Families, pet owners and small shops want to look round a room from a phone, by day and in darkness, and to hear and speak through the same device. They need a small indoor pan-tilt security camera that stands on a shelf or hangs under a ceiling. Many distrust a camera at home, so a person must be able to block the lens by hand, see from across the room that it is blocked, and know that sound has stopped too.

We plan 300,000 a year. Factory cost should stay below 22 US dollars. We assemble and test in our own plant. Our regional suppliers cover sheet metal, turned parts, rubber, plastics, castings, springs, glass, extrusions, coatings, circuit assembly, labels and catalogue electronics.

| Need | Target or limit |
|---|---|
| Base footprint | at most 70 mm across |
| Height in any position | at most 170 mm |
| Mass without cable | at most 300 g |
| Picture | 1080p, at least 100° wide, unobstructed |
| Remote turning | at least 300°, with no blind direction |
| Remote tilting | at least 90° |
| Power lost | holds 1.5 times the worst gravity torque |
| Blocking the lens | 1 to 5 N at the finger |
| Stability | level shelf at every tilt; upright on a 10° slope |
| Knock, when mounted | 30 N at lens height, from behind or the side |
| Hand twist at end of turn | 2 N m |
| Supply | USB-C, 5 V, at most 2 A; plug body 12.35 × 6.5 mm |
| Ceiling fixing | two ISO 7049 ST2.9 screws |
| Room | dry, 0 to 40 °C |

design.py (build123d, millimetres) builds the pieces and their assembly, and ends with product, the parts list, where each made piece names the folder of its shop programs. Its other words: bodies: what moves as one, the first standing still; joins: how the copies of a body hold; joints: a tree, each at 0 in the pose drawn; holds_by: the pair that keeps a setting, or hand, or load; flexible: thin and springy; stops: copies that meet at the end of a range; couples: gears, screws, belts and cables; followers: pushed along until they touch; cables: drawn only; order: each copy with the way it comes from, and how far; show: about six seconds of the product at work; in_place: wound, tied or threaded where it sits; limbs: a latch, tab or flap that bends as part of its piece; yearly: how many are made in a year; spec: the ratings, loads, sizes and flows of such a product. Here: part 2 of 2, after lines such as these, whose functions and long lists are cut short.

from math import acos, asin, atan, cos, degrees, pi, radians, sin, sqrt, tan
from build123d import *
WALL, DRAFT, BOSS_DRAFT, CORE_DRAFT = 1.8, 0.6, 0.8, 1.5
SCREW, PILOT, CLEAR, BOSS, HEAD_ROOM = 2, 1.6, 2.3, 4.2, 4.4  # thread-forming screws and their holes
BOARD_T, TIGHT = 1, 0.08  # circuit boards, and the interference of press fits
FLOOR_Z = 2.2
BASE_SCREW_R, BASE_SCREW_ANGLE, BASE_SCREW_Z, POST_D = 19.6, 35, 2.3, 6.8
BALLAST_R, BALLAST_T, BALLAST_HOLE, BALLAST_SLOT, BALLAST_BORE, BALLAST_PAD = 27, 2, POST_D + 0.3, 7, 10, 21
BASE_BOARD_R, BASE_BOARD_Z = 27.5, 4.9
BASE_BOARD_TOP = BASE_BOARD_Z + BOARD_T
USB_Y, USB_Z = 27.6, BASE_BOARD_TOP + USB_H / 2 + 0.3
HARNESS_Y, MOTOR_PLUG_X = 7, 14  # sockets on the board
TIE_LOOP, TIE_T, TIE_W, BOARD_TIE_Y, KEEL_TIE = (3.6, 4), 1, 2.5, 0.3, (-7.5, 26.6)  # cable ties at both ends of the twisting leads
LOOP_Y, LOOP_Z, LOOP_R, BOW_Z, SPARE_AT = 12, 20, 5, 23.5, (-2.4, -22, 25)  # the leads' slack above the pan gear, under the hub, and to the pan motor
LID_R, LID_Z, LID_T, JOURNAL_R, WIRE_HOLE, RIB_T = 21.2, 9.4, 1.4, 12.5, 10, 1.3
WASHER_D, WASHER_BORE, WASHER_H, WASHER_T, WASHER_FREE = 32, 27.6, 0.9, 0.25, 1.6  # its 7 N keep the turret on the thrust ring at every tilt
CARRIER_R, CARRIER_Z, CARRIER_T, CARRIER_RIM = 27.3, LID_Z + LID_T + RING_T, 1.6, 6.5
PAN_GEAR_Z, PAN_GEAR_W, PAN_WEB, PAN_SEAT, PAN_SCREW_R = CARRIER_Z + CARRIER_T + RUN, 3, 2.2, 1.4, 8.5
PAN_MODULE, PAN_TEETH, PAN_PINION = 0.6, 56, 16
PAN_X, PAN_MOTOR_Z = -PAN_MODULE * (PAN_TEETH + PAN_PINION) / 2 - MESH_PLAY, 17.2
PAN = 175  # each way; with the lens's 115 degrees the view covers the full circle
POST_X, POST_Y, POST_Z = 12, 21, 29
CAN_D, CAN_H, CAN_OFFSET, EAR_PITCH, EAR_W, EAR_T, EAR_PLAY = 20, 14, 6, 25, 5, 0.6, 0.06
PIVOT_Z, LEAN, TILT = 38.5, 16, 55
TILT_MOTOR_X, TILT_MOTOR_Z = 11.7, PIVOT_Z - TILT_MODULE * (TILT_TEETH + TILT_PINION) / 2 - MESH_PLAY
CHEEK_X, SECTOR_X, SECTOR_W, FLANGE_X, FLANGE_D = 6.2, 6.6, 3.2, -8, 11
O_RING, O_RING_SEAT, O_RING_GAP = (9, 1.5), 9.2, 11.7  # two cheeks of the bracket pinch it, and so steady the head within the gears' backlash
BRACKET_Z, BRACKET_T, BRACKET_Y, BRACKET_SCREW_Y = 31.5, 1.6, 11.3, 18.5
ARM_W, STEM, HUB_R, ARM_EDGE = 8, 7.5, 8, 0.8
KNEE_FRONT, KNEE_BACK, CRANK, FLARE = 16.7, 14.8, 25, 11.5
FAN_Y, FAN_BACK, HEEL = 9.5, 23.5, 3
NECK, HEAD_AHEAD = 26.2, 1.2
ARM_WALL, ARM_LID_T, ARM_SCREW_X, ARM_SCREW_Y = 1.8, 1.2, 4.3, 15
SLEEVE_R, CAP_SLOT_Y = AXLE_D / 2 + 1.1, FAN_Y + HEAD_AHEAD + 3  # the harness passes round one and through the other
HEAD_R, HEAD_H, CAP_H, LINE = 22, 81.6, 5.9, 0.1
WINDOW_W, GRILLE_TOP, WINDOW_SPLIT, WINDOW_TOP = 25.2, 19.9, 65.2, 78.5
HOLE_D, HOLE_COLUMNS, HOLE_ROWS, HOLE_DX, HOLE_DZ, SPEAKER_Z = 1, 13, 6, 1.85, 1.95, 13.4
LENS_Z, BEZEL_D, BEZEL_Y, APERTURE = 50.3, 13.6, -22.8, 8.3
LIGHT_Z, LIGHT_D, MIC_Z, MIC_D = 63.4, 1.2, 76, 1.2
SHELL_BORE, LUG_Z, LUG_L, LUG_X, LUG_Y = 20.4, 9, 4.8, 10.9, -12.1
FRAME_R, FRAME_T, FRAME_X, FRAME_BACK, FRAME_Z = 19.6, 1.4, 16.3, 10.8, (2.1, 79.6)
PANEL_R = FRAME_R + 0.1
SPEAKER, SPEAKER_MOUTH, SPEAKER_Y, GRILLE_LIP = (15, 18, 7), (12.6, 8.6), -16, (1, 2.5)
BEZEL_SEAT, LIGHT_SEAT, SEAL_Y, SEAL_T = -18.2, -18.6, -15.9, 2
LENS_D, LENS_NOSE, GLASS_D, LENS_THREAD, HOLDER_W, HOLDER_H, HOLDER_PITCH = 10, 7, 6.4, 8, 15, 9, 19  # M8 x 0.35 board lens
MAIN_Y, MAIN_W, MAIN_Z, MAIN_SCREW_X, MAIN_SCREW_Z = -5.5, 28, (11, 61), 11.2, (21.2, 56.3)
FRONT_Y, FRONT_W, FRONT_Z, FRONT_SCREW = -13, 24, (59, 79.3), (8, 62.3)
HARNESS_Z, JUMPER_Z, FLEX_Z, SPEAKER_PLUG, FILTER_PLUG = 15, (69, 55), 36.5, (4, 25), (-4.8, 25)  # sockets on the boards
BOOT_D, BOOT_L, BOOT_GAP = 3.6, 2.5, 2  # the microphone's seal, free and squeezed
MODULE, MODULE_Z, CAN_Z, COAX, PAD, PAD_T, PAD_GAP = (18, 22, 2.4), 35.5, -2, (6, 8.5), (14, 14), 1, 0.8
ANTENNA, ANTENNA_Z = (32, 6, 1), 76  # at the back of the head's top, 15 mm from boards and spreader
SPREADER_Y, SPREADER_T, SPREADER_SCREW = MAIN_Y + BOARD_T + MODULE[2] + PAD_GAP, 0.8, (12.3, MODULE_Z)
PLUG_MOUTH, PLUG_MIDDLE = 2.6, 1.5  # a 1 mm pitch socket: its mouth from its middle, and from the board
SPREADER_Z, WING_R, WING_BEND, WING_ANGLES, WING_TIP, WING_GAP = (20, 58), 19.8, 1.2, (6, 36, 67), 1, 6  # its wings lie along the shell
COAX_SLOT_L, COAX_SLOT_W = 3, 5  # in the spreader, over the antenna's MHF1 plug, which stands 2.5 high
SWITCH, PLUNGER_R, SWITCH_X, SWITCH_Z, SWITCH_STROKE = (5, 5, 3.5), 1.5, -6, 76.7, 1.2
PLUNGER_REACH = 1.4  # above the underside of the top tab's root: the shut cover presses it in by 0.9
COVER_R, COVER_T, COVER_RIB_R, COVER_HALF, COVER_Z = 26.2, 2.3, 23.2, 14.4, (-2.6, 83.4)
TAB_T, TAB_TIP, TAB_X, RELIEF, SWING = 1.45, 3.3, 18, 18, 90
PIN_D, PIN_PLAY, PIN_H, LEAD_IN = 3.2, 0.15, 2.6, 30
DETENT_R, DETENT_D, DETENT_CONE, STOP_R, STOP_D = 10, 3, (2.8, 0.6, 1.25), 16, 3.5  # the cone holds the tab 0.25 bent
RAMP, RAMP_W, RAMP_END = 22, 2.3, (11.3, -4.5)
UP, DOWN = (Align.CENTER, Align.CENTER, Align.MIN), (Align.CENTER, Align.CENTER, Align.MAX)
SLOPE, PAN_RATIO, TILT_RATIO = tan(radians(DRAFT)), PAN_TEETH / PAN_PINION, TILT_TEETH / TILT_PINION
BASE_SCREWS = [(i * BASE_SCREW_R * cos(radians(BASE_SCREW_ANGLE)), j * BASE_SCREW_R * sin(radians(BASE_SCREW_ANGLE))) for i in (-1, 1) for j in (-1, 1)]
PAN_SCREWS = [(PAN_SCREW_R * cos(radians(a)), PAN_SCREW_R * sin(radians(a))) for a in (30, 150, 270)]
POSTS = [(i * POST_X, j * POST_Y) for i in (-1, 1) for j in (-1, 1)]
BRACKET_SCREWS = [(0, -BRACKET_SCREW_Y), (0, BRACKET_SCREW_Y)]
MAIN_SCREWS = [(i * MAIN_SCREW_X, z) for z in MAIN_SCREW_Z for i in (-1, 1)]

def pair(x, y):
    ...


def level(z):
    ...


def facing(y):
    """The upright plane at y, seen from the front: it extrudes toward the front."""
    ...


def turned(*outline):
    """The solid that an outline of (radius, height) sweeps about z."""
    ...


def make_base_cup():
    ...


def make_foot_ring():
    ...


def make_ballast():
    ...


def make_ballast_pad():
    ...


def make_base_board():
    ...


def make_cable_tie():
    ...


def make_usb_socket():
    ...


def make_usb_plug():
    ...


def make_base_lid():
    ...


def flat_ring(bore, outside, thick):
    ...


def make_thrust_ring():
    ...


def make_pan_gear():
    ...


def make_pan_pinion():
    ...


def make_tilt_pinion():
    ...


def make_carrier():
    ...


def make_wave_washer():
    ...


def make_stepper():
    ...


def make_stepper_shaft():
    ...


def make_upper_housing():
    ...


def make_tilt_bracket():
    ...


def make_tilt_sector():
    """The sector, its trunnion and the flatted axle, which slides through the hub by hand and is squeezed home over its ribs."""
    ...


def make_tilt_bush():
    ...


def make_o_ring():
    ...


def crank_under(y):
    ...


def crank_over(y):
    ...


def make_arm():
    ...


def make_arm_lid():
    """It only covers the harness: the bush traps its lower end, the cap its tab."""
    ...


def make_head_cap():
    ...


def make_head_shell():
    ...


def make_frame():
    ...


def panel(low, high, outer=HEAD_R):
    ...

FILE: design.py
def make_lens_window():
    with BuildPart() as window:
        add(panel(GRILLE_TOP, WINDOW_SPLIT))
        with Locations(level(GRILLE_TOP)):  # it laps over the grille's lip
            Cylinder(PANEL_R + GRILLE_LIP[0] + 0.05, GRILLE_LIP[1] + LINE, align=UP, mode=Mode.SUBTRACT)
        with BuildSketch(Plane.XZ):
            with Locations((0, LENS_Z)):
                Circle(BEZEL_D / 2 + 0.1)
            with Locations((0, LIGHT_Z)):
                Circle(LIGHT_D / 2 + 0.03)
        extrude(amount=HEAD_R, mode=Mode.SUBTRACT)
    return window.part


def make_infrared_window():
    with BuildPart() as window:
        add(panel(WINDOW_SPLIT, WINDOW_TOP))
        with Locations(facing(-HEAD_R) * Pos(0, MIC_Z)):
            CounterSinkHole(MIC_D / 2 - 0.1, MIC_D / 2 + 0.15, depth=3)
    return window.part


def sound_chamber():
    with BuildPart() as chamber:  # behind the grille's holes, with a rim all round
        with BuildSketch(level(SPEAKER_Z)):
            Circle(HEAD_R - 1.2)
            Rectangle(HOLE_DX * (HOLE_COLUMNS - 1) + 0.6, 2 * HEAD_R, mode=Mode.INTERSECT)
        extrude(amount=HOLE_DZ * (HOLE_ROWS - 1) / 2 + 0.55, both=True)
    return chamber.part


def make_grille():
    with BuildPart() as grille:
        add([panel(CAP_H + LINE / 2, GRILLE_TOP), panel(GRILLE_TOP - 1, GRILLE_TOP + GRILLE_LIP[1], PANEL_R + GRILLE_LIP[0])])
        add(sound_chamber(), mode=Mode.SUBTRACT)
        with BuildSketch(Plane.XZ):
            with Locations((0, SPEAKER_Z)), GridLocations(HOLE_DX, HOLE_DZ, HOLE_COLUMNS, HOLE_ROWS):
                Circle(HOLE_D / 2)
        extrude(amount=HEAD_R, mode=Mode.SUBTRACT)
    return grille.part


def make_bezel():
    r, bore, high = BEZEL_D / 2, LENS_D / 2 + 0.4, BEZEL_SEAT - BEZEL_Y
    return turned((bore + 0.05, 0), (r, 0), (r - 0.05, high - 0.5), (r - 0.7, high), (APERTURE / 2, high), (APERTURE / 2 - 0.3, high - 0.5),
                  (APERTURE / 2 - 0.3, high - 1), (bore, high - 1))


def make_light_pipe():
    flange, tip = PANEL_R + LIGHT_SEAT - 0.06, HEAD_R + LIGHT_SEAT
    return turned((0, -4), (0.95, -4), (1, 0), (1.5, 0), (1.5, flange), (LIGHT_D / 2, flange), (LIGHT_D / 2, tip), (0, tip))


def make_microphone_boot():
    return flat_ring(MIC_D, BOOT_D, BOOT_L)


def make_speaker():
    with BuildPart() as speaker:
        with BuildSketch():
            RectangleRounded(*SPEAKER[:2], 0.8)
        extrude(amount=-SPEAKER[2])
        with BuildSketch():
            RectangleRounded(*SPEAKER_MOUTH, 1)
        extrude(amount=-0.5, mode=Mode.SUBTRACT)
    return speaker.part


def make_main_board():
    with BuildPart() as board:
        with BuildSketch():
            with Locations((0, sum(MAIN_Z) / 2)):
                RectangleRounded(MAIN_W, MAIN_Z[1] - MAIN_Z[0], 1)
            with Locations(*MAIN_SCREWS, *pair(HOLDER_PITCH / 2, LENS_Z)):
                Circle(CLEAR / 2, mode=Mode.SUBTRACT)
            with Locations(*pair(SPREADER_SCREW[0] + 2, SPREADER_SCREW[1])):
                SlotCenterToCenter(4, BOSS + 0.8, mode=Mode.SUBTRACT)
        extrude(amount=BOARD_T)
    return board.part


def make_front_board():
    with BuildPart() as board:
        with BuildSketch():
            with Locations((0, sum(FRONT_Z) / 2)):
                RectangleRounded(FRONT_W, FRONT_Z[1] - FRONT_Z[0], 1)
            with Locations(*pair(*FRONT_SCREW)):
                Circle(CLEAR / 2, mode=Mode.SUBTRACT)
            with Locations((0, MIC_Z)):
                Circle(0.25, mode=Mode.SUBTRACT)
        extrude(amount=BOARD_T)
    return board.part


def make_processor_module():
    with BuildPart() as module:
        Box(*MODULE[:2], 0.8, align=UP)
        with Locations((0, CAN_Z)):
            Box(MODULE[0] - 2, MODULE[0] - 2, MODULE[2], align=UP)
        with Locations(COAX):  # MHF1 socket
            Cylinder(1, 2, align=UP)
    return module.part


def make_antenna():
    with BuildPart() as antenna:
        Box(*ANTENNA)
    return antenna.part


def make_thermal_pad():
    with BuildPart() as pad:
        with BuildSketch():
            RectangleRounded(*PAD, 1)
        extrude(amount=PAD_T)
    return pad.part


def wing_path():
    """Half of the spreader's section along the middle of the sheet: the flat, the bend's radius, the straight after it, the wing's radius."""
    a, bend, wing = radians(WING_ANGLES[0]), WING_BEND + SPREADER_T / 2, WING_R - SPREADER_T / 2
    straight = ((wing - bend) * sin(a) - SPREADER_Y - SPREADER_T / 2 - bend) / cos(a)
    return (wing - bend) * cos(a) + straight * sin(a), bend, straight, wing


def make_heat_spreader():
    """It lies on the pad, and its wings give the heat to the shell. A gap in each wing lets the screwdriver pass. Its x runs up the head."""
    flat, bend, straight, wing = wing_path()
    start, gap, tip = WING_ANGLES
    low, high = (z - SPREADER_SCREW[1] for z in SPREADER_Z)
    with BuildPart() as spreader:
        for a, b, end in ((low, -WING_GAP / 2, tip), (-WING_GAP / 2, WING_GAP / 2, gap), (WING_GAP / 2, high, tip)):
            with BuildSketch(Plane.YZ.offset(a)):
                with BuildLine():
                    path = Line((0, SPREADER_T / 2), (flat, SPREADER_T / 2))
                    path = JernArc(path @ 1, path % 1, bend, 90 + start)
                    path = PolarLine(path @ 1, straight, 90 + start)
                    path = JernArc(path @ 1, path % 1, wing, end - start)
                    if end == tip:
                        PolarLine(path @ 1, WING_TIP, 90 + tip)
                trace(line_width=SPREADER_T)
            extrude(amount=b - a, dir=(1, 0, 0))
        with Locations((0, SPREADER_SCREW[0])):
            Cylinder(CLEAR / 2, SPREADER_T, align=UP, mode=Mode.SUBTRACT)
        mirror(about=Plane.XZ)
        with BuildSketch():
            with Locations((COAX[1] + COAX_SLOT_L / 2, -COAX[0])):
                SlotCenterToCenter(COAX_SLOT_L, COAX_SLOT_W)
        extrude(amount=SPREADER_T, mode=Mode.SUBTRACT)
    return spreader.part


def make_sensor_holder():
    with BuildPart() as holder:
        with BuildSketch():
            RectangleRounded(HOLDER_W, HOLDER_W, 1.5)
        extrude(amount=HOLDER_H)
        with BuildSketch():
            SlotCenterToCenter(HOLDER_PITCH, BOSS)
            with Locations(*pair(HOLDER_PITCH / 2, 0)):
                Circle(PILOT / 2, mode=Mode.SUBTRACT)
        extrude(amount=4.8)
        with Locations((0, 0, 2)):
            Cylinder(LENS_THREAD / 2, HOLDER_H, align=UP, mode=Mode.SUBTRACT)
    return holder.part


LENS_FRONT = MAIN_Y - BEZEL_Y - 1.1


def make_lens_barrel():
    nose, shoulder = LENS_NOSE / 2, LENS_FRONT - 0.5  # 0.6 behind the bezel's lip, which leaves room to focus
    glass = GLASS_D / 2
    lip = [(nose, LENS_FRONT + 0.35), (glass - 0.3, LENS_FRONT + 0.35), (glass - 0.3, LENS_FRONT + 0.25), (glass, LENS_FRONT + 0.11), (glass, LENS_FRONT)]  # rolled over the glass
    steps = [(glass - 0.3 - 0.45 * k, LENS_FRONT - 0.3 * (k + j)) for k in range(4) for j in (0, 1)]
    return turned((0, 3.5), (LENS_THREAD / 2, 3.5), (LENS_THREAD / 2, HOLDER_H + 2.5), (LENS_D / 2, HOLDER_H + 2.5), (LENS_D / 2, shoulder),
                  (nose + 0.6, shoulder), (nose, shoulder + 0.3), *lip, *steps, (0, steps[-1][1]))


def make_lens_glass():
    with BuildPart() as glass:
        with BuildSketch(Plane.XZ):
            with BuildLine():
                rim, apex = (GLASS_D / 2, LENS_FRONT + 0.1), (0, LENS_FRONT + 0.8)
                Polyline(apex, (0, LENS_FRONT), (rim[0], LENS_FRONT), rim)
                TangentArc(apex, rim, tangent=(1, 0))
            make_face()
        revolve(axis=Axis.Z)
    return glass.part


def make_lens_seal():
    return turned((LENS_THREAD / 2, 0), (HOLDER_W / 2, 0), (HOLDER_W / 2, SEAL_T), (LENS_THREAD / 2, SEAL_T))


def make_switch():
    with BuildPart() as case:
        Box(SWITCH[0], SWITCH[2], SWITCH[1])
        with Locations((0, 0, -1 - SWITCH_STROKE)):
            Cylinder(PLUNGER_R + 0.03, SWITCH[1], align=UP, mode=Mode.SUBTRACT)
    return case.part


def make_switch_plunger():
    tip = COVER_Z[1] - TAB_T + PLUNGER_REACH - SWITCH_Z
    return turned((0, -1), (PLUNGER_R, -1), (PLUNGER_R, tip - 1), (0.1, tip), (0, tip))


# ---- Privacy cover

TAB_ANGLE = degrees(atan((COVER_HALF - 0.1) / TAB_X) - atan(TAB_TIP / sqrt(TAB_X**2 + (COVER_HALF - 0.1) ** 2 - TAB_TIP**2)))


def make_privacy_cover():
    low, high = COVER_Z
    corner, a = sqrt(COVER_R**2 - COVER_HALF**2), radians(TAB_ANGLE)
    touch, root = (-TAB_TIP * sin(a), TAB_TIP * cos(a)), COVER_R - COVER_T
    with BuildPart() as room:  # between the tabs
        with BuildSketch(Plane.XZ):
            Polygon((-5, low + TAB_T - 0.1), (TAB_X - 3, low + TAB_T - 0.1), (TAB_X - 1.5, -0.3), (root, -0.2), (root, high - TAB_T),
                    (-5, high - TAB_T + (root + 5) * SLOPE), align=None)
        extrude(amount=HEAD_R, both=True, taper=-DRAFT)
        with BuildSketch(level(low)):
            Circle(root)
        extrude(amount=high - low, mode=Mode.INTERSECT)
    with BuildPart() as ribs:  # along both edges, relieved for the bezel
        with BuildSketch(level(low)):
            Circle(COVER_R)
            Circle(COVER_RIB_R, mode=Mode.SUBTRACT)
            Rectangle(2 * COVER_R, 2 * COVER_HALF - 3, mode=Mode.SUBTRACT)
        extrude(amount=high - low)
        with Locations((0, 0, LENS_Z + 0.5)):
            Cylinder(COVER_R, RELIEF, mode=Mode.SUBTRACT)
    with BuildPart() as ramp:  # under the top tab's leading edge: it presses the switch
        with BuildSketch(Plane((touch[0], -touch[1], high - TAB_T), (sin(a), cos(a), 0), (cos(a), -sin(a), 0))):
            Polygon((-0.5, 0), (RAMP_W, 0), (-0.5, (RAMP_W + 0.5) * tan(radians(RAMP))), align=None)
        extrude(amount=TAB_X)
        with Locations((*RAMP_END, high)):
            Box(TAB_X, TAB_X, 2 * TAB_T, align=Align.MAX, mode=Mode.INTERSECT)
    with BuildPart() as cover:
        with BuildSketch(level(low)) as plan:
            with BuildLine():
                Polyline(touch, (TAB_X, COVER_HALF - 0.1), (corner, COVER_HALF))
                mirror(about=Plane.XZ)
                ThreePointArc((corner, COVER_HALF), (COVER_R, 0), (corner, -COVER_HALF))
                ThreePointArc(touch, (-TAB_TIP, 0), (touch[0], -touch[1]))
            make_face()
            fillet([v for v in plan.vertices() if abs(v.X - TAB_X) < 0.01], 2)
        extrude(amount=high - low)
        add([room.part - ribs.part, ramp.part], mode=Mode.SUBTRACT)
        add(turned((0, low), (PIN_D / 2, low), (PIN_D / 2, -0.5), (PIN_D / 2 - 0.15, -0.35), (0, -0.35)))  # pivot pin
        with BuildSketch(Plane.XZ):  # lead-ins on the pin and under the top tab's tip
            for x, z, rise in ((-PIN_D / 2, -0.95, 0.8), (-TAB_TIP, high - 0.55, -0.8)):
                Polygon((x, z), (x + abs(rise) / tan(radians(LEAD_IN)), z + rise), (x, z + rise), align=None)
        extrude(amount=2 * TAB_TIP, both=True, mode=Mode.SUBTRACT)
        with BuildSketch(level(high)):  # pivot eye and detent
            Circle(PIN_D / 2 + PIN_PLAY)
            with Locations((DETENT_R, 0)):
                Circle(DETENT_D / 2)
        extrude(amount=-TAB_T, mode=Mode.SUBTRACT)
        with BuildSketch(level(low)):  # finger groove
            with BuildLine():
                FilletPolyline((16, -5.2), (8.7, 0), (16, 5.2), radius=2)
            trace(line_width=1)
        extrude(amount=0.4, mode=Mode.SUBTRACT)
    return cover.part


# ---- Screws


def make_screw(length):
    return turned((0, -length), (0.2, -length), (SCREW / 2, 1.6 - length), (SCREW / 2, 0), (1.9, 0), (1.9, 0.96), (1.3, 1.66), (0, 1.66))


def make_countersunk_screw():
    return turned((0, -6), (0.2, -6), (SCREW / 2, -4.4), (SCREW / 2, -1), (1.9, -0.1), (1.9, 0), (0, 0))


# ---- Places

ARM = Location((0, 0, PIVOT_Z), (-LEAN, 0, 0))
HEAD = ARM * Pos(0, -HEAD_AHEAD, NECK)
PAN_MOTOR = Plane((PAN_X, 0, PAN_MOTOR_Z), (0, -1, 0), (0, 0, -1)).location

TILT_MOTOR = Plane((TILT_MOTOR_X, 0, TILT_MOTOR_Z), (0, 1, 0), (-1, 0, 0)).location
PAN_SHAFT = PAN_MOTOR * Rot(0, 0, 180 / PAN_PINION)
TILT_SHAFT = TILT_MOTOR * Rot(0, 0, -LEAN * TILT_RATIO)
USB = facing(USB_Y).location * Pos(0, USB_Z)
TIES = [facing(BOARD_TIE_Y).location * Pos(0, BASE_BOARD_Z), Plane((CHEEK_X, *KEEL_TIE), (0, -1, 0), (0, 0, -1)).location]
SWITCH_AT = HEAD * Pos(SWITCH_X, FRONT_Y + BOARD_T + SWITCH[2] / 2, SWITCH_Z)


def forward(y, x=0, z=0):
    """A place in the head whose z points to the front."""
    return HEAD * facing(y).location * Pos(x, z)


def backward(y, x=0, z=0):
    """A place in the head whose z points to the back."""
    return forward(y, x, z) * Rot(0, 180, 0)


def from_below(x, y, z):
    return Location((x, y, z), (180, 0, 0))


if __name__ == "__main__":
    short, medium, long = make_screw(5), make_screw(6), make_screw(8)
    stepper, shaft, tie = make_stepper(), make_stepper_shaft(), make_cable_tie()
    holes = [Location((x, y, -EAR_T), (180, 0, 0)) for x, y in pair(EAR_PITCH / 2, -CAN_OFFSET)]
    assembly = Compound(children=[
        Location() * make_base_cup(),  # Base cup-1
        Location() * make_foot_ring(),  # Foot ring-1
        Pos(0, 0, FLOOR_Z) * make_ballast(),  # Ballast-1
        Pos(0, 0, FLOOR_Z + BALLAST_T) * make_ballast_pad(),  # Ballast pad-1
        Pos(0, 0, BASE_BOARD_Z) * make_base_board(),  # Base board-1
        USB * make_usb_socket(),  # USB socket-1
        USB * make_usb_plug(),  # USB plug-1
        Location() * make_base_lid(),  # Base lid-1
        Pos(0, 0, LID_Z + LID_T) * make_thrust_ring(),  # Thrust ring-1
        Pos(0, 0, PAN_GEAR_Z) * make_pan_gear(),  # Pan gear-1
        *[from_below(x, y, BASE_SCREW_Z) * long for x, y in BASE_SCREWS],  # Base screw
        *[Pos(x, y, PAN_GEAR_Z + PAN_SEAT) * medium for x, y in PAN_SCREWS],  # Gear screw
        Location() * make_carrier(),  # Carrier-1
        Pos(0, 0, PAN_GEAR_Z - WASHER_H) * make_wave_washer(),  # Wave washer-1
        *[place * stepper for place in (PAN_MOTOR, TILT_MOTOR)],  # Stepper
        *[place * shaft for place in (PAN_SHAFT, TILT_SHAFT)],  # Stepper shaft
        PAN_SHAFT * make_pan_pinion(),  # Pan pinion-1
        TILT_SHAFT * make_tilt_pinion(),  # Tilt pinion-1
        *[place * hole * short for place in (PAN_MOTOR, TILT_MOTOR) for hole in holes],  # Motor screw
        Location() * make_upper_housing(),  # Upper housing-1
        *[from_below(x, y, POST_Z - CARRIER_T) * long for x, y in POSTS],  # Housing screw
        Location() * make_tilt_bracket(),  # Tilt bracket-1
        *[from_below(x, y, BRACKET_Z) * medium for x, y in BRACKET_SCREWS],  # Bracket screw
        ARM * make_tilt_sector(),  # Tilt sector-1
        ARM * make_tilt_bush(),  # Tilt bush-1
        ARM * Plane.YZ.offset(FLANGE_X - O_RING[1] / 2 - 0.1).location * make_o_ring(),  # Friction ring-1
        *[place * tie for place in TIES],  # Cable tie
        ARM * make_arm(),  # Arm-1
        ARM * make_arm_lid(),  # Arm lid-1
        HEAD * make_head_cap(),  # Head cap-1
        *[HEAD * Pos(x, y, WALL) * medium for x, y in pair(ARM_SCREW_X, ARM_SCREW_Y + HEAD_AHEAD)],  # Arm screw
        HEAD * make_frame(),  # Frame-1
        *[forward(LUG_Y - FRAME_T, x, z) * medium for x, z in pair(LUG_X, LUG_Z)],  # Frame screw
        forward(SPEAKER_Y, 0, SPEAKER_Z) * make_speaker(),  # Speaker-1
        forward(FRONT_Y, 0, MIC_Z) * make_microphone_boot(),  # Microphone boot-1
        backward(FRONT_Y) * make_front_board(),  # Front board-1
        SWITCH_AT * make_switch(),  # Cover switch-1
        SWITCH_AT * make_switch_plunger(),  # Switch plunger-1
        *[backward(FRONT_Y + BOARD_T, x, z) * short for x, z in pair(*FRONT_SCREW)],  # Front board screw
        backward(MAIN_Y) * make_main_board(),  # Main board-1
        backward(MAIN_Y + BOARD_T, 0, MODULE_Z) * make_processor_module(),  # Processor module-1
        HEAD * Pos(0, FRAME_BACK - ANTENNA[1] / 2, ANTENNA_Z) * make_antenna(),  # Antenna-1
        forward(MAIN_Y, 0, LENS_Z) * make_sensor_holder(),  # Sensor holder-1
        forward(MAIN_Y, 0, LENS_Z) * make_lens_barrel(),  # Lens barrel-1
        forward(MAIN_Y, 0, LENS_Z) * make_lens_glass(),  # Lens glass-1
        forward(MAIN_Y - HOLDER_H, 0, LENS_Z) * make_lens_seal(),  # Lens seal-1
        *[backward(MAIN_Y + BOARD_T, x, z) * short for x, z in pair(HOLDER_PITCH / 2, LENS_Z)],  # Holder screw
        *[backward(MAIN_Y + BOARD_T, x, z) * medium for x, z in MAIN_SCREWS],  # Main board screw
        forward(SPREADER_Y, 0, MODULE_Z + CAN_Z) * make_thermal_pad(),  # Thermal pad-1
        backward(SPREADER_Y, 0, SPREADER_SCREW[1]) * Rot(0, 0, 90) * make_heat_spreader(),  # Heat spreader-1
        *[backward(SPREADER_Y + SPREADER_T, x, z) * medium for x, z in pair(*SPREADER_SCREW)],  # Spreader screw
        HEAD * make_head_shell(),  # Head shell-1
        backward(HEAD_R, 0, LUG_Z) * make_countersunk_screw(),  # Shell screw-1
        forward(LIGHT_SEAT, 0, LIGHT_Z) * make_light_pipe(),  # Light pipe-1
        forward(BEZEL_SEAT, 0, LENS_Z) * make_bezel(),  # Bezel-1
        HEAD * make_lens_window(),  # Lens window-1
        HEAD * make_infrared_window(),  # Infrared window-1
        HEAD * make_grille(),  # Grille-1
        HEAD * make_privacy_cover(),  # Privacy cover-1
    ])


def at(place, *point):
    return [round(v, 3) for v in (place * Pos(*point)).position]


def way(place, *direction):
    return [round(b - a, 4) for a, b in zip((place * Pos()).position, (place * Pos(*direction)).position)]


def copies(name, count):
    return [f"{name}-{k + 1}" for k in range(count)]


def put(names, direction, travel):
    return {"put": names if isinstance(names, list) else [names], "from": direction, "travel": travel}


def cable(cores, d, finish, side, *runs):
    """Cores that lie side by side. Each run is a body, the place that its sizes refer to, and points with the cable's direction there, and its side if that differs."""
    return [{"d": d, "finish": finish,
             "through": [(body, at(Pos(Vector(*across or [side]) * d * (k - (cores - 1) / 2)) * place, *p), way(place, *v))
                         for body, place, *points in runs for p, v, *across in points]} for k in range(cores)]


def twist(layer):
    """One layer of the leads, from the tie on the base board up through the pan joint and round a loose loop to the tie on the bracket."""
    r, x = LOOP_R + 0.75 * layer, 2.6 + 0.75 * layer
    return (("base", WORLD, ((0, BOARD_TIE_Y + 0.5, BASE_BOARD_TOP + 0.7 + 0.8 * layer), AHEAD, RIGHT), ((0, 0.8 * layer - 3.4, LID_Z + 2), ABOVE, RIGHT)),
            ("turret", WORLD, ((-0.75 * layer, 0, PAN_GEAR_Z + PAN_WEB), ABOVE, BEHIND),
             *[((*p, LOOP_Z), v, BELOW) for p, v in (((-r, LOOP_Y), BEHIND), ((0, LOOP_Y + r), RIGHT), ((r, LOOP_Y), AHEAD), ((x, -2), AHEAD))],
             *[((x, KEEL_TIE[0], KEEL_TIE[1] + z), ABOVE, AHEAD) for z in (-1.5, 1.5)]))


ABOVE, BELOW, LEFT, RIGHT, AHEAD, BEHIND, WORLD = [0, 0, 1], [0, 0, -1], [-1, 0, 0], [1, 0, 0], [0, -1, 0], [0, 1, 0], Location()
TOP, FRONT, BACK = way(HEAD, 0, 0, 1), way(HEAD, 0, -1, 0), way(HEAD, 0, 1, 0)

# The first 60 mm of the 3 m cord, whose mains adapter is left out
USB_CORD = cable(1, 2.2, "light grey rubber", RIGHT, (
    "base", WORLD, ((0, USB_Y + 20.4, USB_Z), BEHIND), ((6, 59, 3.2), (1, 0.6, -0.25)), ((24, 58, 1.1), (1, -0.3, 0)), ((42, 51, 1.1), (1, -0.4, 0))))

# Wiring: fine-stranded leads twist in a loop between two cable ties; drawn out through the pan joint, it lets the base board be plugged in
# The harness joins pin 1 to pin 1, so it makes a half turn on its way; it has a bow of slack under the hub
# The leads' plugs are left out
PLUG_Z, SOCKET_Y, RUN_R = BASE_BOARD_TOP + PLUG_MIDDLE, MAIN_Y - PLUG_MIDDLE, (SLEEVE_R + HUB_R - ARM_WALL) / 2
BACK_SOCKET_Y = MAIN_Y + BOARD_T + PLUG_MIDDLE
HARNESS = cable(
    4, 0.8, "black rubber", LEFT,
    ("base", WORLD, ((0, HARNESS_Y - PLUG_MOUTH, PLUG_Z), AHEAD, RIGHT)), *twist(0),
    ("turret", WORLD, ((0, -4, KEEL_TIE[1] + 3), BEHIND), ((0, 3, BOW_Z), BEHIND), ((0, 3, BOW_Z + 5), AHEAD)),
    ("head", ARM, ((0, 0, -HUB_R), ABOVE), ((0, RUN_R * 0.6, -RUN_R * 0.8), (0, 4, 3)), ((0, RUN_R, 0), ABOVE), ((0, RUN_R * 0.6, RUN_R * 0.8), (0, -4, 3)),
     ((0, 0, HUB_R + 1), ABOVE), ((0, 0, KNEE_BACK - 1), ABOVE),
     *[((0, y, (crank_under(y) + crank_over(y)) / 2), (0, 1, tan(radians(CRANK)))) for y in (STEM / 2, FAN_Y)], ((0, CAP_SLOT_Y - HEAD_AHEAD, NECK - 2), ABOVE)),
    ("head", HEAD, ((0, CAP_SLOT_Y, WALL + 1), ABOVE), ((0, FAN_Y + HEAD_AHEAD, LUG_Z + 1.5), AHEAD), ((0, 0.5, CAP_H + 1), AHEAD), ((0, BACK_SOCKET_Y, HARNESS_Z - PLUG_MOUTH), ABOVE)))
PAN_LEAD = cable(
    5, 0.65, "blue rubber", BEHIND,
    ("base", WORLD, ((PLUG_MOUTH - MOTOR_PLUG_X, 0, PLUG_Z), RIGHT), ((-4, 3.6, PLUG_Z), RIGHT, ABOVE)), *twist(1),
    ("turret", WORLD, ((0, KEEL_TIE[0] - 1, BRACKET_Z - 1.5), LEFT, AHEAD), (SPARE_AT, BELOW, RIGHT), ((SPARE_AT[0], KEEL_TIE[0], LOOP_Z), BEHIND, RIGHT)),
    ("turret", PAN_MOTOR, ((0, -CAN_OFFSET - CAN_D / 2 - 1.2, -CAN_H / 2), BEHIND)))
TILT_LEAD = cable(
    5, 0.65, "blue rubber", BEHIND,
    ("base", WORLD, ((MOTOR_PLUG_X - PLUG_MOUTH, 0, PLUG_Z), LEFT), ((4, 3.6, PLUG_Z), LEFT, ABOVE)), *twist(2),
    ("turret", WORLD, ((2.5, -BRACKET_Y - 2, BRACKET_Z - 2.5), AHEAD, RIGHT), ((7, -BRACKET_Y - 4.5, TILT_MOTOR_Z), RIGHT, ABOVE)),
    ("turret", TILT_MOTOR, ((-CAN_D / 2 - 2.5, -CAN_OFFSET, -CAN_H / 2), AHEAD, RIGHT), ((-3, -CAN_OFFSET - CAN_D / 2 - 1, -CAN_H / 2), RIGHT, RIGHT)))
JUMPER = cable(8, 0.65, "black rubber", RIGHT, (
    "head", HEAD, ((0, FRONT_Y + BOARD_T + PLUG_MIDDLE, JUMPER_Z[0] - PLUG_MOUTH), BELOW), ((0, SOCKET_Y - 1.5, MAIN_Z[1] + 1), BEHIND),
    ((0, MAIN_Y, MAIN_Z[1] + 2), BEHIND), ((0, BACK_SOCKET_Y, JUMPER_Z[1] + PLUG_MOUTH), BELOW)))
COAX_LEAD = cable(1, 1.1, "grey rubber", RIGHT, (
    "head", HEAD, ((-COAX[0], BACK_SOCKET_Y, MODULE_Z + COAX[1]), ABOVE), ((-COAX[0], BACK_SOCKET_Y, MAIN_Z[1]), ABOVE),
    ((0, FRAME_BACK - ANTENNA[1] / 2, ANTENNA_Z - ANTENNA[2] / 2), ABOVE)))
CAMERA_FLEX = cable(12, 1, "orange plastic", RIGHT, ("head", HEAD, *[((0, MAIN_Y - 1, z), ABOVE) for z in (FLEX_Z + 2, LENS_Z - HOLDER_W / 2)]))
FILTER_LEAD = cable(2, 0.65, "red rubber", RIGHT, (
    "head", HEAD, ((FILTER_PLUG[0], SOCKET_Y, FILTER_PLUG[1] + PLUG_MOUTH), ABOVE), ((FILTER_PLUG[0], MAIN_Y - HOLDER_H + 2, LENS_Z - HOLDER_W / 2), ABOVE)))
SPEAKER_LEAD = cable(2, 0.65, "red rubber", RIGHT, (
    "head", HEAD, ((SPEAKER_PLUG[0], SPEAKER_Y + SPEAKER[2], SPEAKER_Z), BEHIND), ((SPEAKER_PLUG[0], SOCKET_Y, SPEAKER_PLUG[1] - PLUG_MOUTH), ABOVE)))

WHITE, BLACK, NATURAL = "white plastic", "#0b0b0c plastic", "#e9e5d8 plastic"
MADE = {
    "Base cup": ("PC-ABS", WHITE), "Base lid": ("PBT-GF30", NATURAL), "Carrier": ("PC-ABS", WHITE), "Upper housing": ("PC-ABS", WHITE),
    "Head cap": ("PC-ABS", WHITE), "Head shell": ("PC-ABS", WHITE), "Grille": ("PC-ABS", WHITE),
    "Privacy cover": ("PC-ABS", WHITE), "Frame": ("PC-ABS", BLACK),
    "Arm": ("zinc", "white paint"), "Arm lid": ("PC-ABS", WHITE), "Tilt bracket": ("PBT-GF30", NATURAL),
    "Lens window": ("PC", BLACK), "Bezel": ("PC", "#1d1b1c plastic"),  # an opaque panel round the lens, and the ring in its hole
    "Infrared window": ("PC", BLACK),  # a black grade that passes 850 nm
    "Light pipe": ("PC", "#a8e0ff plastic"),  # clear; the colour is its LED's
    "Thrust ring": ("acetal (POM)", NATURAL), "Pan gear": ("acetal (POM)", NATURAL), "Tilt sector": ("acetal (POM)", NATURAL),
    "Tilt bush": ("acetal (POM)", NATURAL), "Pan pinion": ("PA6", "dark grey plastic"), "Tilt pinion": ("PA6", "dark grey plastic"),
    "Ballast": ("steel DC01", "zinc steel"), "Heat spreader": ("aluminium 5052-H32", "aluminium"),
    "Foot ring": ("rubber EPDM", "light grey rubber"), "Thermal pad": ("silicone", "grey rubber"), "Microphone boot": ("silicone", "black rubber"),
    "Ballast pad": ("foam", "black foam"), "Lens seal": ("foam", "black foam"),
    "Base board": ("FR4", "green"), "Main board": ("FR4", "green"), "Front board": ("FR4", "black"),
}
SCREWS = {"Base screw": 8, "Gear screw": 6, "Motor screw": 5, "Housing screw": 8, "Bracket screw": 6, "Arm screw": 6, "Frame screw": 6,
          "Front board screw": 5, "Holder screw": 5, "Main board screw": 6, "Spreader screw": 6}
STEPPER = "geared stepper motor, can 20 x 14, 5 V 0.2 A, 1:85, pull-in 50 N mm, detent 30 N mm"
CAMERA = "1080p camera module 2.8 V 0.3 W, M8 lens of 115 degrees, switched infrared-cut filter, MIPI CSI-2 on a 24-pin flex"
DETECTOR = "detector switch 5 x 5 x 3.5, sprung plunger, acts at 0.3 of 1.2 mm, 5 V 10 mA, 0.3 N"

product = {
    "name": "Pan-tilt indoor security camera",
    "yearly": 300000,
    "pieces": {
        **{name: {"folder": name.lower().replace(" ", "_"), "material": m, "finish": f} for name, (m, f) in MADE.items()},
        **{name: {"bought": f"TAPPING {SCREW}x{length}"} for name, length in SCREWS.items()},
        "Shell screw": {"bought": "countersunk thread-forming screw 2 x 6", "material": "steel", "finish": "zinc steel", "grams": 0.15,
                        "threads": [{"male": True, "d": SCREW, "pitch": -0.9, "from": [0, 0, -1], "to": [0, 0, -6]}]},
        "Stepper": {"bought": STEPPER, "material": "zinc steel", "finish": "zinc steel", "grams": 21},
        "Stepper shaft": {"bought": STEPPER, "material": "brass", "finish": "brass", "grams": 0.6},
        "Wave washer": {"bought": f"wave spring washer {WASHER_D} x {WASHER_BORE} x {WASHER_T}, free height {WASHER_FREE}, 7 N at {WASHER_H}",
                        "material": "spring steel", "finish": "bright steel", "grams": 0.4, "flexible": True},
        "Friction ring": {"bought": "ORING {}x{}".format(*O_RING), "material": "rubber NBR"},
        "Cable tie": {"bought": "cable tie 2.5 x 100, nylon, 80 N", "material": "PA6", "finish": NATURAL, "grams": 0.1, "flexible": True},
        "USB socket": {"bought": "USB-C receptacle, 6 pins, 5 V 3 A", "material": "stainless steel", "finish": "stainless steel", "grams": 0.6},
        "USB plug": {"bought": "USB-C plug moulded on a 3 m cable, 5 V 2 A", "material": "PVC", "finish": WHITE, "grams": 3},
        "Speaker": {"bought": "micro speaker in a closed box 15 x 18 x 7, 8 ohm 0.7 W, with adhesive foam gasket", "material": "plastic", "finish": BLACK, "grams": 2.3},
        # Its size and the order of its pins are estimated
        "Processor module": {"bought": "camera processor and Wi-Fi module with RTL8735B: H.264 and H.265 at 1080p 30 fps, 128 MB DDR2, 16 MB flash, "
                                       "shielded, MHF1 socket, 3.3 V 0.8 W", "material": "tinned steel", "finish": "steel", "grams": 1.8},
        "Antenna": {"bought": "2.4 GHz card antenna 32 x 6 x 1 with coaxial lead and MHF1 plug", "material": "FR4", "finish": "green", "grams": 0.6},
        "Sensor holder": {"bought": CAMERA, "material": "plastic", "finish": BLACK, "grams": 3},
        "Lens barrel": {"bought": CAMERA, "material": "plastic", "finish": "#082c44 plastic", "grams": 2},
        "Lens glass": {"bought": CAMERA, "material": "glass", "finish": "clear", "grams": 0.1},
        "Cover switch": {"bought": DETECTOR, "material": "plastic", "finish": BLACK, "grams": 0.1},
        "Switch plunger": {"bought": DETECTOR, "material": "plastic", "finish": WHITE, "grams": 0.02},
    },
    "bodies": {
        "base": ["Base cup-1"],
        "turret": ["Carrier-1", "Upper housing-1", "Tilt bracket-1", "Wave washer-1", "Cable tie-2", *copies("Stepper", 2), *copies("Motor screw", 4),
                   *copies("Housing screw", 4), *copies("Bracket screw", 2)],
        "pan shaft": ["Stepper shaft-1", "Pan pinion-1"],
        "tilt shaft": ["Stepper shaft-2", "Tilt pinion-1"],
        "head": ["Arm-1", "Arm lid-1", "Tilt sector-1", "Tilt bush-1", "Friction ring-1", "Head cap-1", "Frame-1", "Speaker-1", "Microphone boot-1", "Front board-1",
                 "Cover switch-1", "Main board-1", "Processor module-1", "Sensor holder-1", "Lens barrel-1", "Lens glass-1", "Lens seal-1",
                 "Antenna-1", "Thermal pad-1", "Heat spreader-1", "Head shell-1", "Shell screw-1", "Light pipe-1", "Bezel-1", "Lens window-1", "Infrared window-1",
                 "Grille-1", *copies("Arm screw", 2), *copies("Frame screw", 2), *copies("Front board screw", 2), *copies("Holder screw", 2),
                 *copies("Main board screw", 4), *copies("Spreader screw", 2)],
        "cover": ["Privacy cover-1"],
        "plunger": ["Switch plunger-1"],
    },

    "joins": [
        ["USB socket-1", "Base board-1", "solder"], ["Cover switch-1", "Front board-1", "solder"], ["Processor module-1", "Main board-1", "solder"],
        ["USB plug-1", "USB socket-1", "press"],  # held by its spring latches, and pulled out by hand
        # Flats carry the torque, and carrier and bracket keep the pinions on.
        ["Pan pinion-1", "Stepper shaft-1", "press"], ["Tilt pinion-1", "Stepper shaft-2", "press"],
        ["Tilt sector-1", "Arm-1", "press"], ["Tilt bush-1", "Tilt sector-1", "press"],  # on their crush ribs, with parallel pliers from below
        ["Cable tie-1", "Base board-1", "tie"], ["Cable tie-2", "Tilt bracket-1", "tie"], ["Bezel-1", "Frame-1", "glue"],
        ["Thermal pad-1", "Heat spreader-1", "glue"],  # it clings by its own tack until it is squeezed
        ["Foot ring-1", "Base cup-1", "glue"], ["Ballast pad-1", "Ballast-1", "glue"],  # self-adhesive
        *[[name, "Frame-1", "glue"] for name in ("Speaker-1", "Lens window-1", "Infrared window-1", "Grille-1")],  # die-cut adhesive tape
    ],
    "joints": [
        {"name": "pan", "type": "hinge", "on": "base", "moves": "turret", "at": [0, 0, CARRIER_Z + 1], "axis": ABOVE, "range": [-PAN, PAN]},  # ring, washer and skirt are greased; the stepper's detent holds it
        {"name": "pan motor", "type": "hinge", "on": "turret", "moves": "pan shaft", "at": at(PAN_MOTOR, 0, 0, 0), "axis": ABOVE,
         "range": [-PAN * PAN_RATIO, PAN * PAN_RATIO]},
        {"name": "tilt", "type": "hinge", "on": "turret", "moves": "head", "at": [0, 0, PIVOT_Z], "axis": RIGHT, "range": [LEAN - TILT, LEAN + TILT],
         "holds_by": ["Friction ring-1", "Tilt bracket-1"]},  # the greased ring gives about 15 N mm; the stepper's detent, through the gears, gives 105
        {"name": "tilt motor", "type": "hinge", "on": "turret", "moves": "tilt shaft", "at": at(TILT_MOTOR, 0, 0, 0), "axis": LEFT,
         "range": [(LEAN - TILT) * TILT_RATIO, (LEAN + TILT) * TILT_RATIO]},
        {"name": "cover", "type": "hinge", "on": "head", "moves": "cover", "at": at(HEAD, 0, 0, HEAD_H / 2), "axis": TOP, "range": [-SWING, 0],
         "holds_by": ["Privacy cover-1", "Head shell-1"]},  # a cone on the shell drops into the top tab's hole at each end
        {"name": "switch", "type": "slide", "on": "head", "moves": "plunger", "at": at(SWITCH_AT, 0, 0, 0), "axis": TOP, "range": [-SWITCH_STROKE, 0]},
    ],
    "limbs": [{"name": name, "of": "Privacy cover-1", "box": [[-TAB_TIP - 1, -COVER_HALF, z - 3], [root, COVER_HALF, z + 3]], "at": at(HEAD, root, 0, z),
               "axis": axis, "range": [0, bend]}
              for name, root, z, axis, bend in (("top tab", TAB_X, COVER_Z[1] - TAB_T / 2, BACK, 6.5), ("bottom tab", TAB_X - 3, COVER_Z[0] + TAB_T / 2, FRONT, 4))],
    "stops": [
        *[{"joint": "pan", "at": end, "between": ["Carrier-1", "Base lid-1"]} for end in (-PAN, PAN)],
        *[{"joint": "tilt", "at": end, "between": ["Arm-1", "Upper housing-1"]} for end in (LEAN - TILT, LEAN + TILT)],
        *[{"joint": "cover", "at": end, "between": ["top tab", "Head shell-1"]} for end in (-SWING, 0)],
    ],
    "couples": [
        {"follows": "pan", "drive": "pan motor", "ratio": 1 / PAN_RATIO, "between": ["Pan gear-1", "Pan pinion-1"]},
        {"follows": "tilt", "drive": "tilt motor", "ratio": 1 / TILT_RATIO, "between": ["Tilt sector-1", "Tilt pinion-1"]},
    ],
    "followers": [
        {"joint": "switch", "between": ["Switch plunger-1", "top tab"], "toward": 1},
        {"joint": "top tab", "between": ["top tab", "Head shell-1"], "toward": -1},
    ],
    "cables": USB_CORD + HARNESS + PAN_LEAD + TILT_LEAD + JUMPER + COAX_LEAD + CAMERA_FLEX + FILTER_LEAD + SPEAKER_LEAD,
    "order": [
        {"group": "camera board", "steps": [
            {"put": ["Main board-1"]}, put("Processor module-1", BACK, 10), put("Sensor holder-1", FRONT, 10), put(copies("Holder screw", 2), BACK, 10),
            put("Lens seal-1", FRONT, 10), put(["Lens barrel-1", "Lens glass-1"], FRONT, 15)]},  # screwed in, focused and locked with varnish
        {"group": "light board", "steps": [{"put": ["Front board-1"]}, put(["Cover switch-1", "Switch plunger-1"], BACK, 10)]},
        {"group": "spreader", "steps": [{"put": ["Heat spreader-1"]}, put("Thermal pad-1", FRONT, 10)]},
        {"group": "chassis", "steps": [
            {"put": ["Frame-1"]}, put(["Speaker-1", "Microphone boot-1"], BACK, 35), put("@light board", BACK, 35), put(copies("Front board screw", 2), BACK, 35),
            put("@camera board", BACK, 40), put(copies("Main board screw", 4), BACK, 25), put("Antenna-1", BACK, 10),
            put("@spreader", BACK, 20), put(copies("Spreader screw", 2), BACK, 20)]},
        {"group": "camera head", "steps": [
            {"put": ["Arm-1"]}, put("Arm lid-1", LEFT, 15), put("Head cap-1", TOP, 10), put(copies("Arm screw", 2), TOP, 20),
            put("@chassis", TOP, 15), put(copies("Frame screw", 2), FRONT, 20), put("Head shell-1", TOP, 85), put("Shell screw-1", BACK, 10),
            put(["Light pipe-1", "Bezel-1"], FRONT, 12), put("Grille-1", FRONT, 12), put("Lens window-1", FRONT, 12), put("Infrared window-1", FRONT, 12)]},
        {"group": "tilt motor", "steps": [{"put": ["Stepper-2", "Stepper shaft-2"]}, put("Tilt pinion-1", LEFT, 10)]},
        {"group": "tilt drive", "steps": [{"put": ["Tilt bracket-1"]}, put("@tilt motor", RIGHT, 15), put(["Motor screw-3", "Motor screw-4"], RIGHT, 25)]},
        {"group": "pan motor", "steps": [{"put": ["Stepper-1", "Stepper shaft-1"]}, put("Pan pinion-1", BELOW, 10)]},
        {"group": "pan drive", "steps": [
            {"put": ["Base lid-1"]}, put("Thrust ring-1", ABOVE, 10), put("Carrier-1", ABOVE, 10), put("Wave washer-1", ABOVE, 20), put("Pan gear-1", ABOVE, 20),
            put(copies("Gear screw", 3), ABOVE, 25), put("@pan motor", ABOVE, 25), put(["Motor screw-1", "Motor screw-2"], ABOVE, 25)]},
        {"group": "power board", "steps": [{"put": ["Base board-1"]}, put("USB socket-1", ABOVE, 10)]},
        {"group": "foot", "steps": [
            {"put": ["Base cup-1"]}, put("Ballast-1", ABOVE, 20), put("Ballast pad-1", ABOVE, 20)]},
        {"group": "bush", "steps": [{"put": ["Tilt bush-1"]}, put("Friction ring-1", LEFT, 5)]},
        {"put": ["Upper housing-1"]},
        put("@camera head", ABOVE, 25),
        {"put": ["Tilt sector-1"], "path": [[12.5, 0, 0], [0, 0, -35]]},
        {"put": ["@bush"], "path": [[-5, 0, 0], [0, 0, -35]]},
        put("@tilt drive", BELOW, 35), put(copies("Bracket screw", 2), BELOW, 30), {"put": ["Cable tie-2"], "in_place": "tied"},
        put("@pan drive", BELOW, 25), put(copies("Housing screw", 4), BELOW, 35),
        put("@power board", BELOW, 20), {"put": ["Cable tie-1"], "in_place": "tied"},  # the leads are plugged in and tied in full view, before the cup goes on
        put("@foot", BELOW, 20), put(copies("Base screw", 4), BELOW, 15), put("Foot ring-1", BELOW, 5),
        put("Privacy cover-1", RIGHT, 35),  # both tabs are spread over their pivots
        put("USB plug-1", BEHIND, 15),
    ],
    "show": [
        {"light": True, "seconds": 0.4},
        *[{"move": {"pan motor": pan * PAN_RATIO, "tilt motor": tilt * TILT_RATIO}, "seconds": seconds}
          for pan, tilt, seconds in ((70, 45, 1.4), (-110, LEAN, 2), (0, 0, 1.2))],
        {"move": {"cover": -SWING}, "seconds": 0.8},
        {"move": {"cover": 0}, "seconds": 0.7},
    ],
    "spec": {
        "volts": 5, "watts": 5, "grams": 234,
        "loads": [{"joint": "pan", "newton_metres": 2}, {"joint": "cover", "newtons": 30},  # a hand against the stops, and on the head
                  *[{"on": "Head shell-1", "newtons": 30, "way": push, "at": at(HEAD, *point, LENS_Z)}
                    for push, point in ((FRONT, (0, HEAD_R)), (RIGHT, (-HEAD_R, 0)))]],
        "work": [{"drive": "tilt motor", "by": "motor", "out": "tilt", "travel": 2 * TILT, "newtons": 65, "rated": 50},
                 {"drive": "pan motor", "by": "motor", "out": "pan", "travel": 2 * PAN, "newtons": 60, "rated": 50}],
    },
}
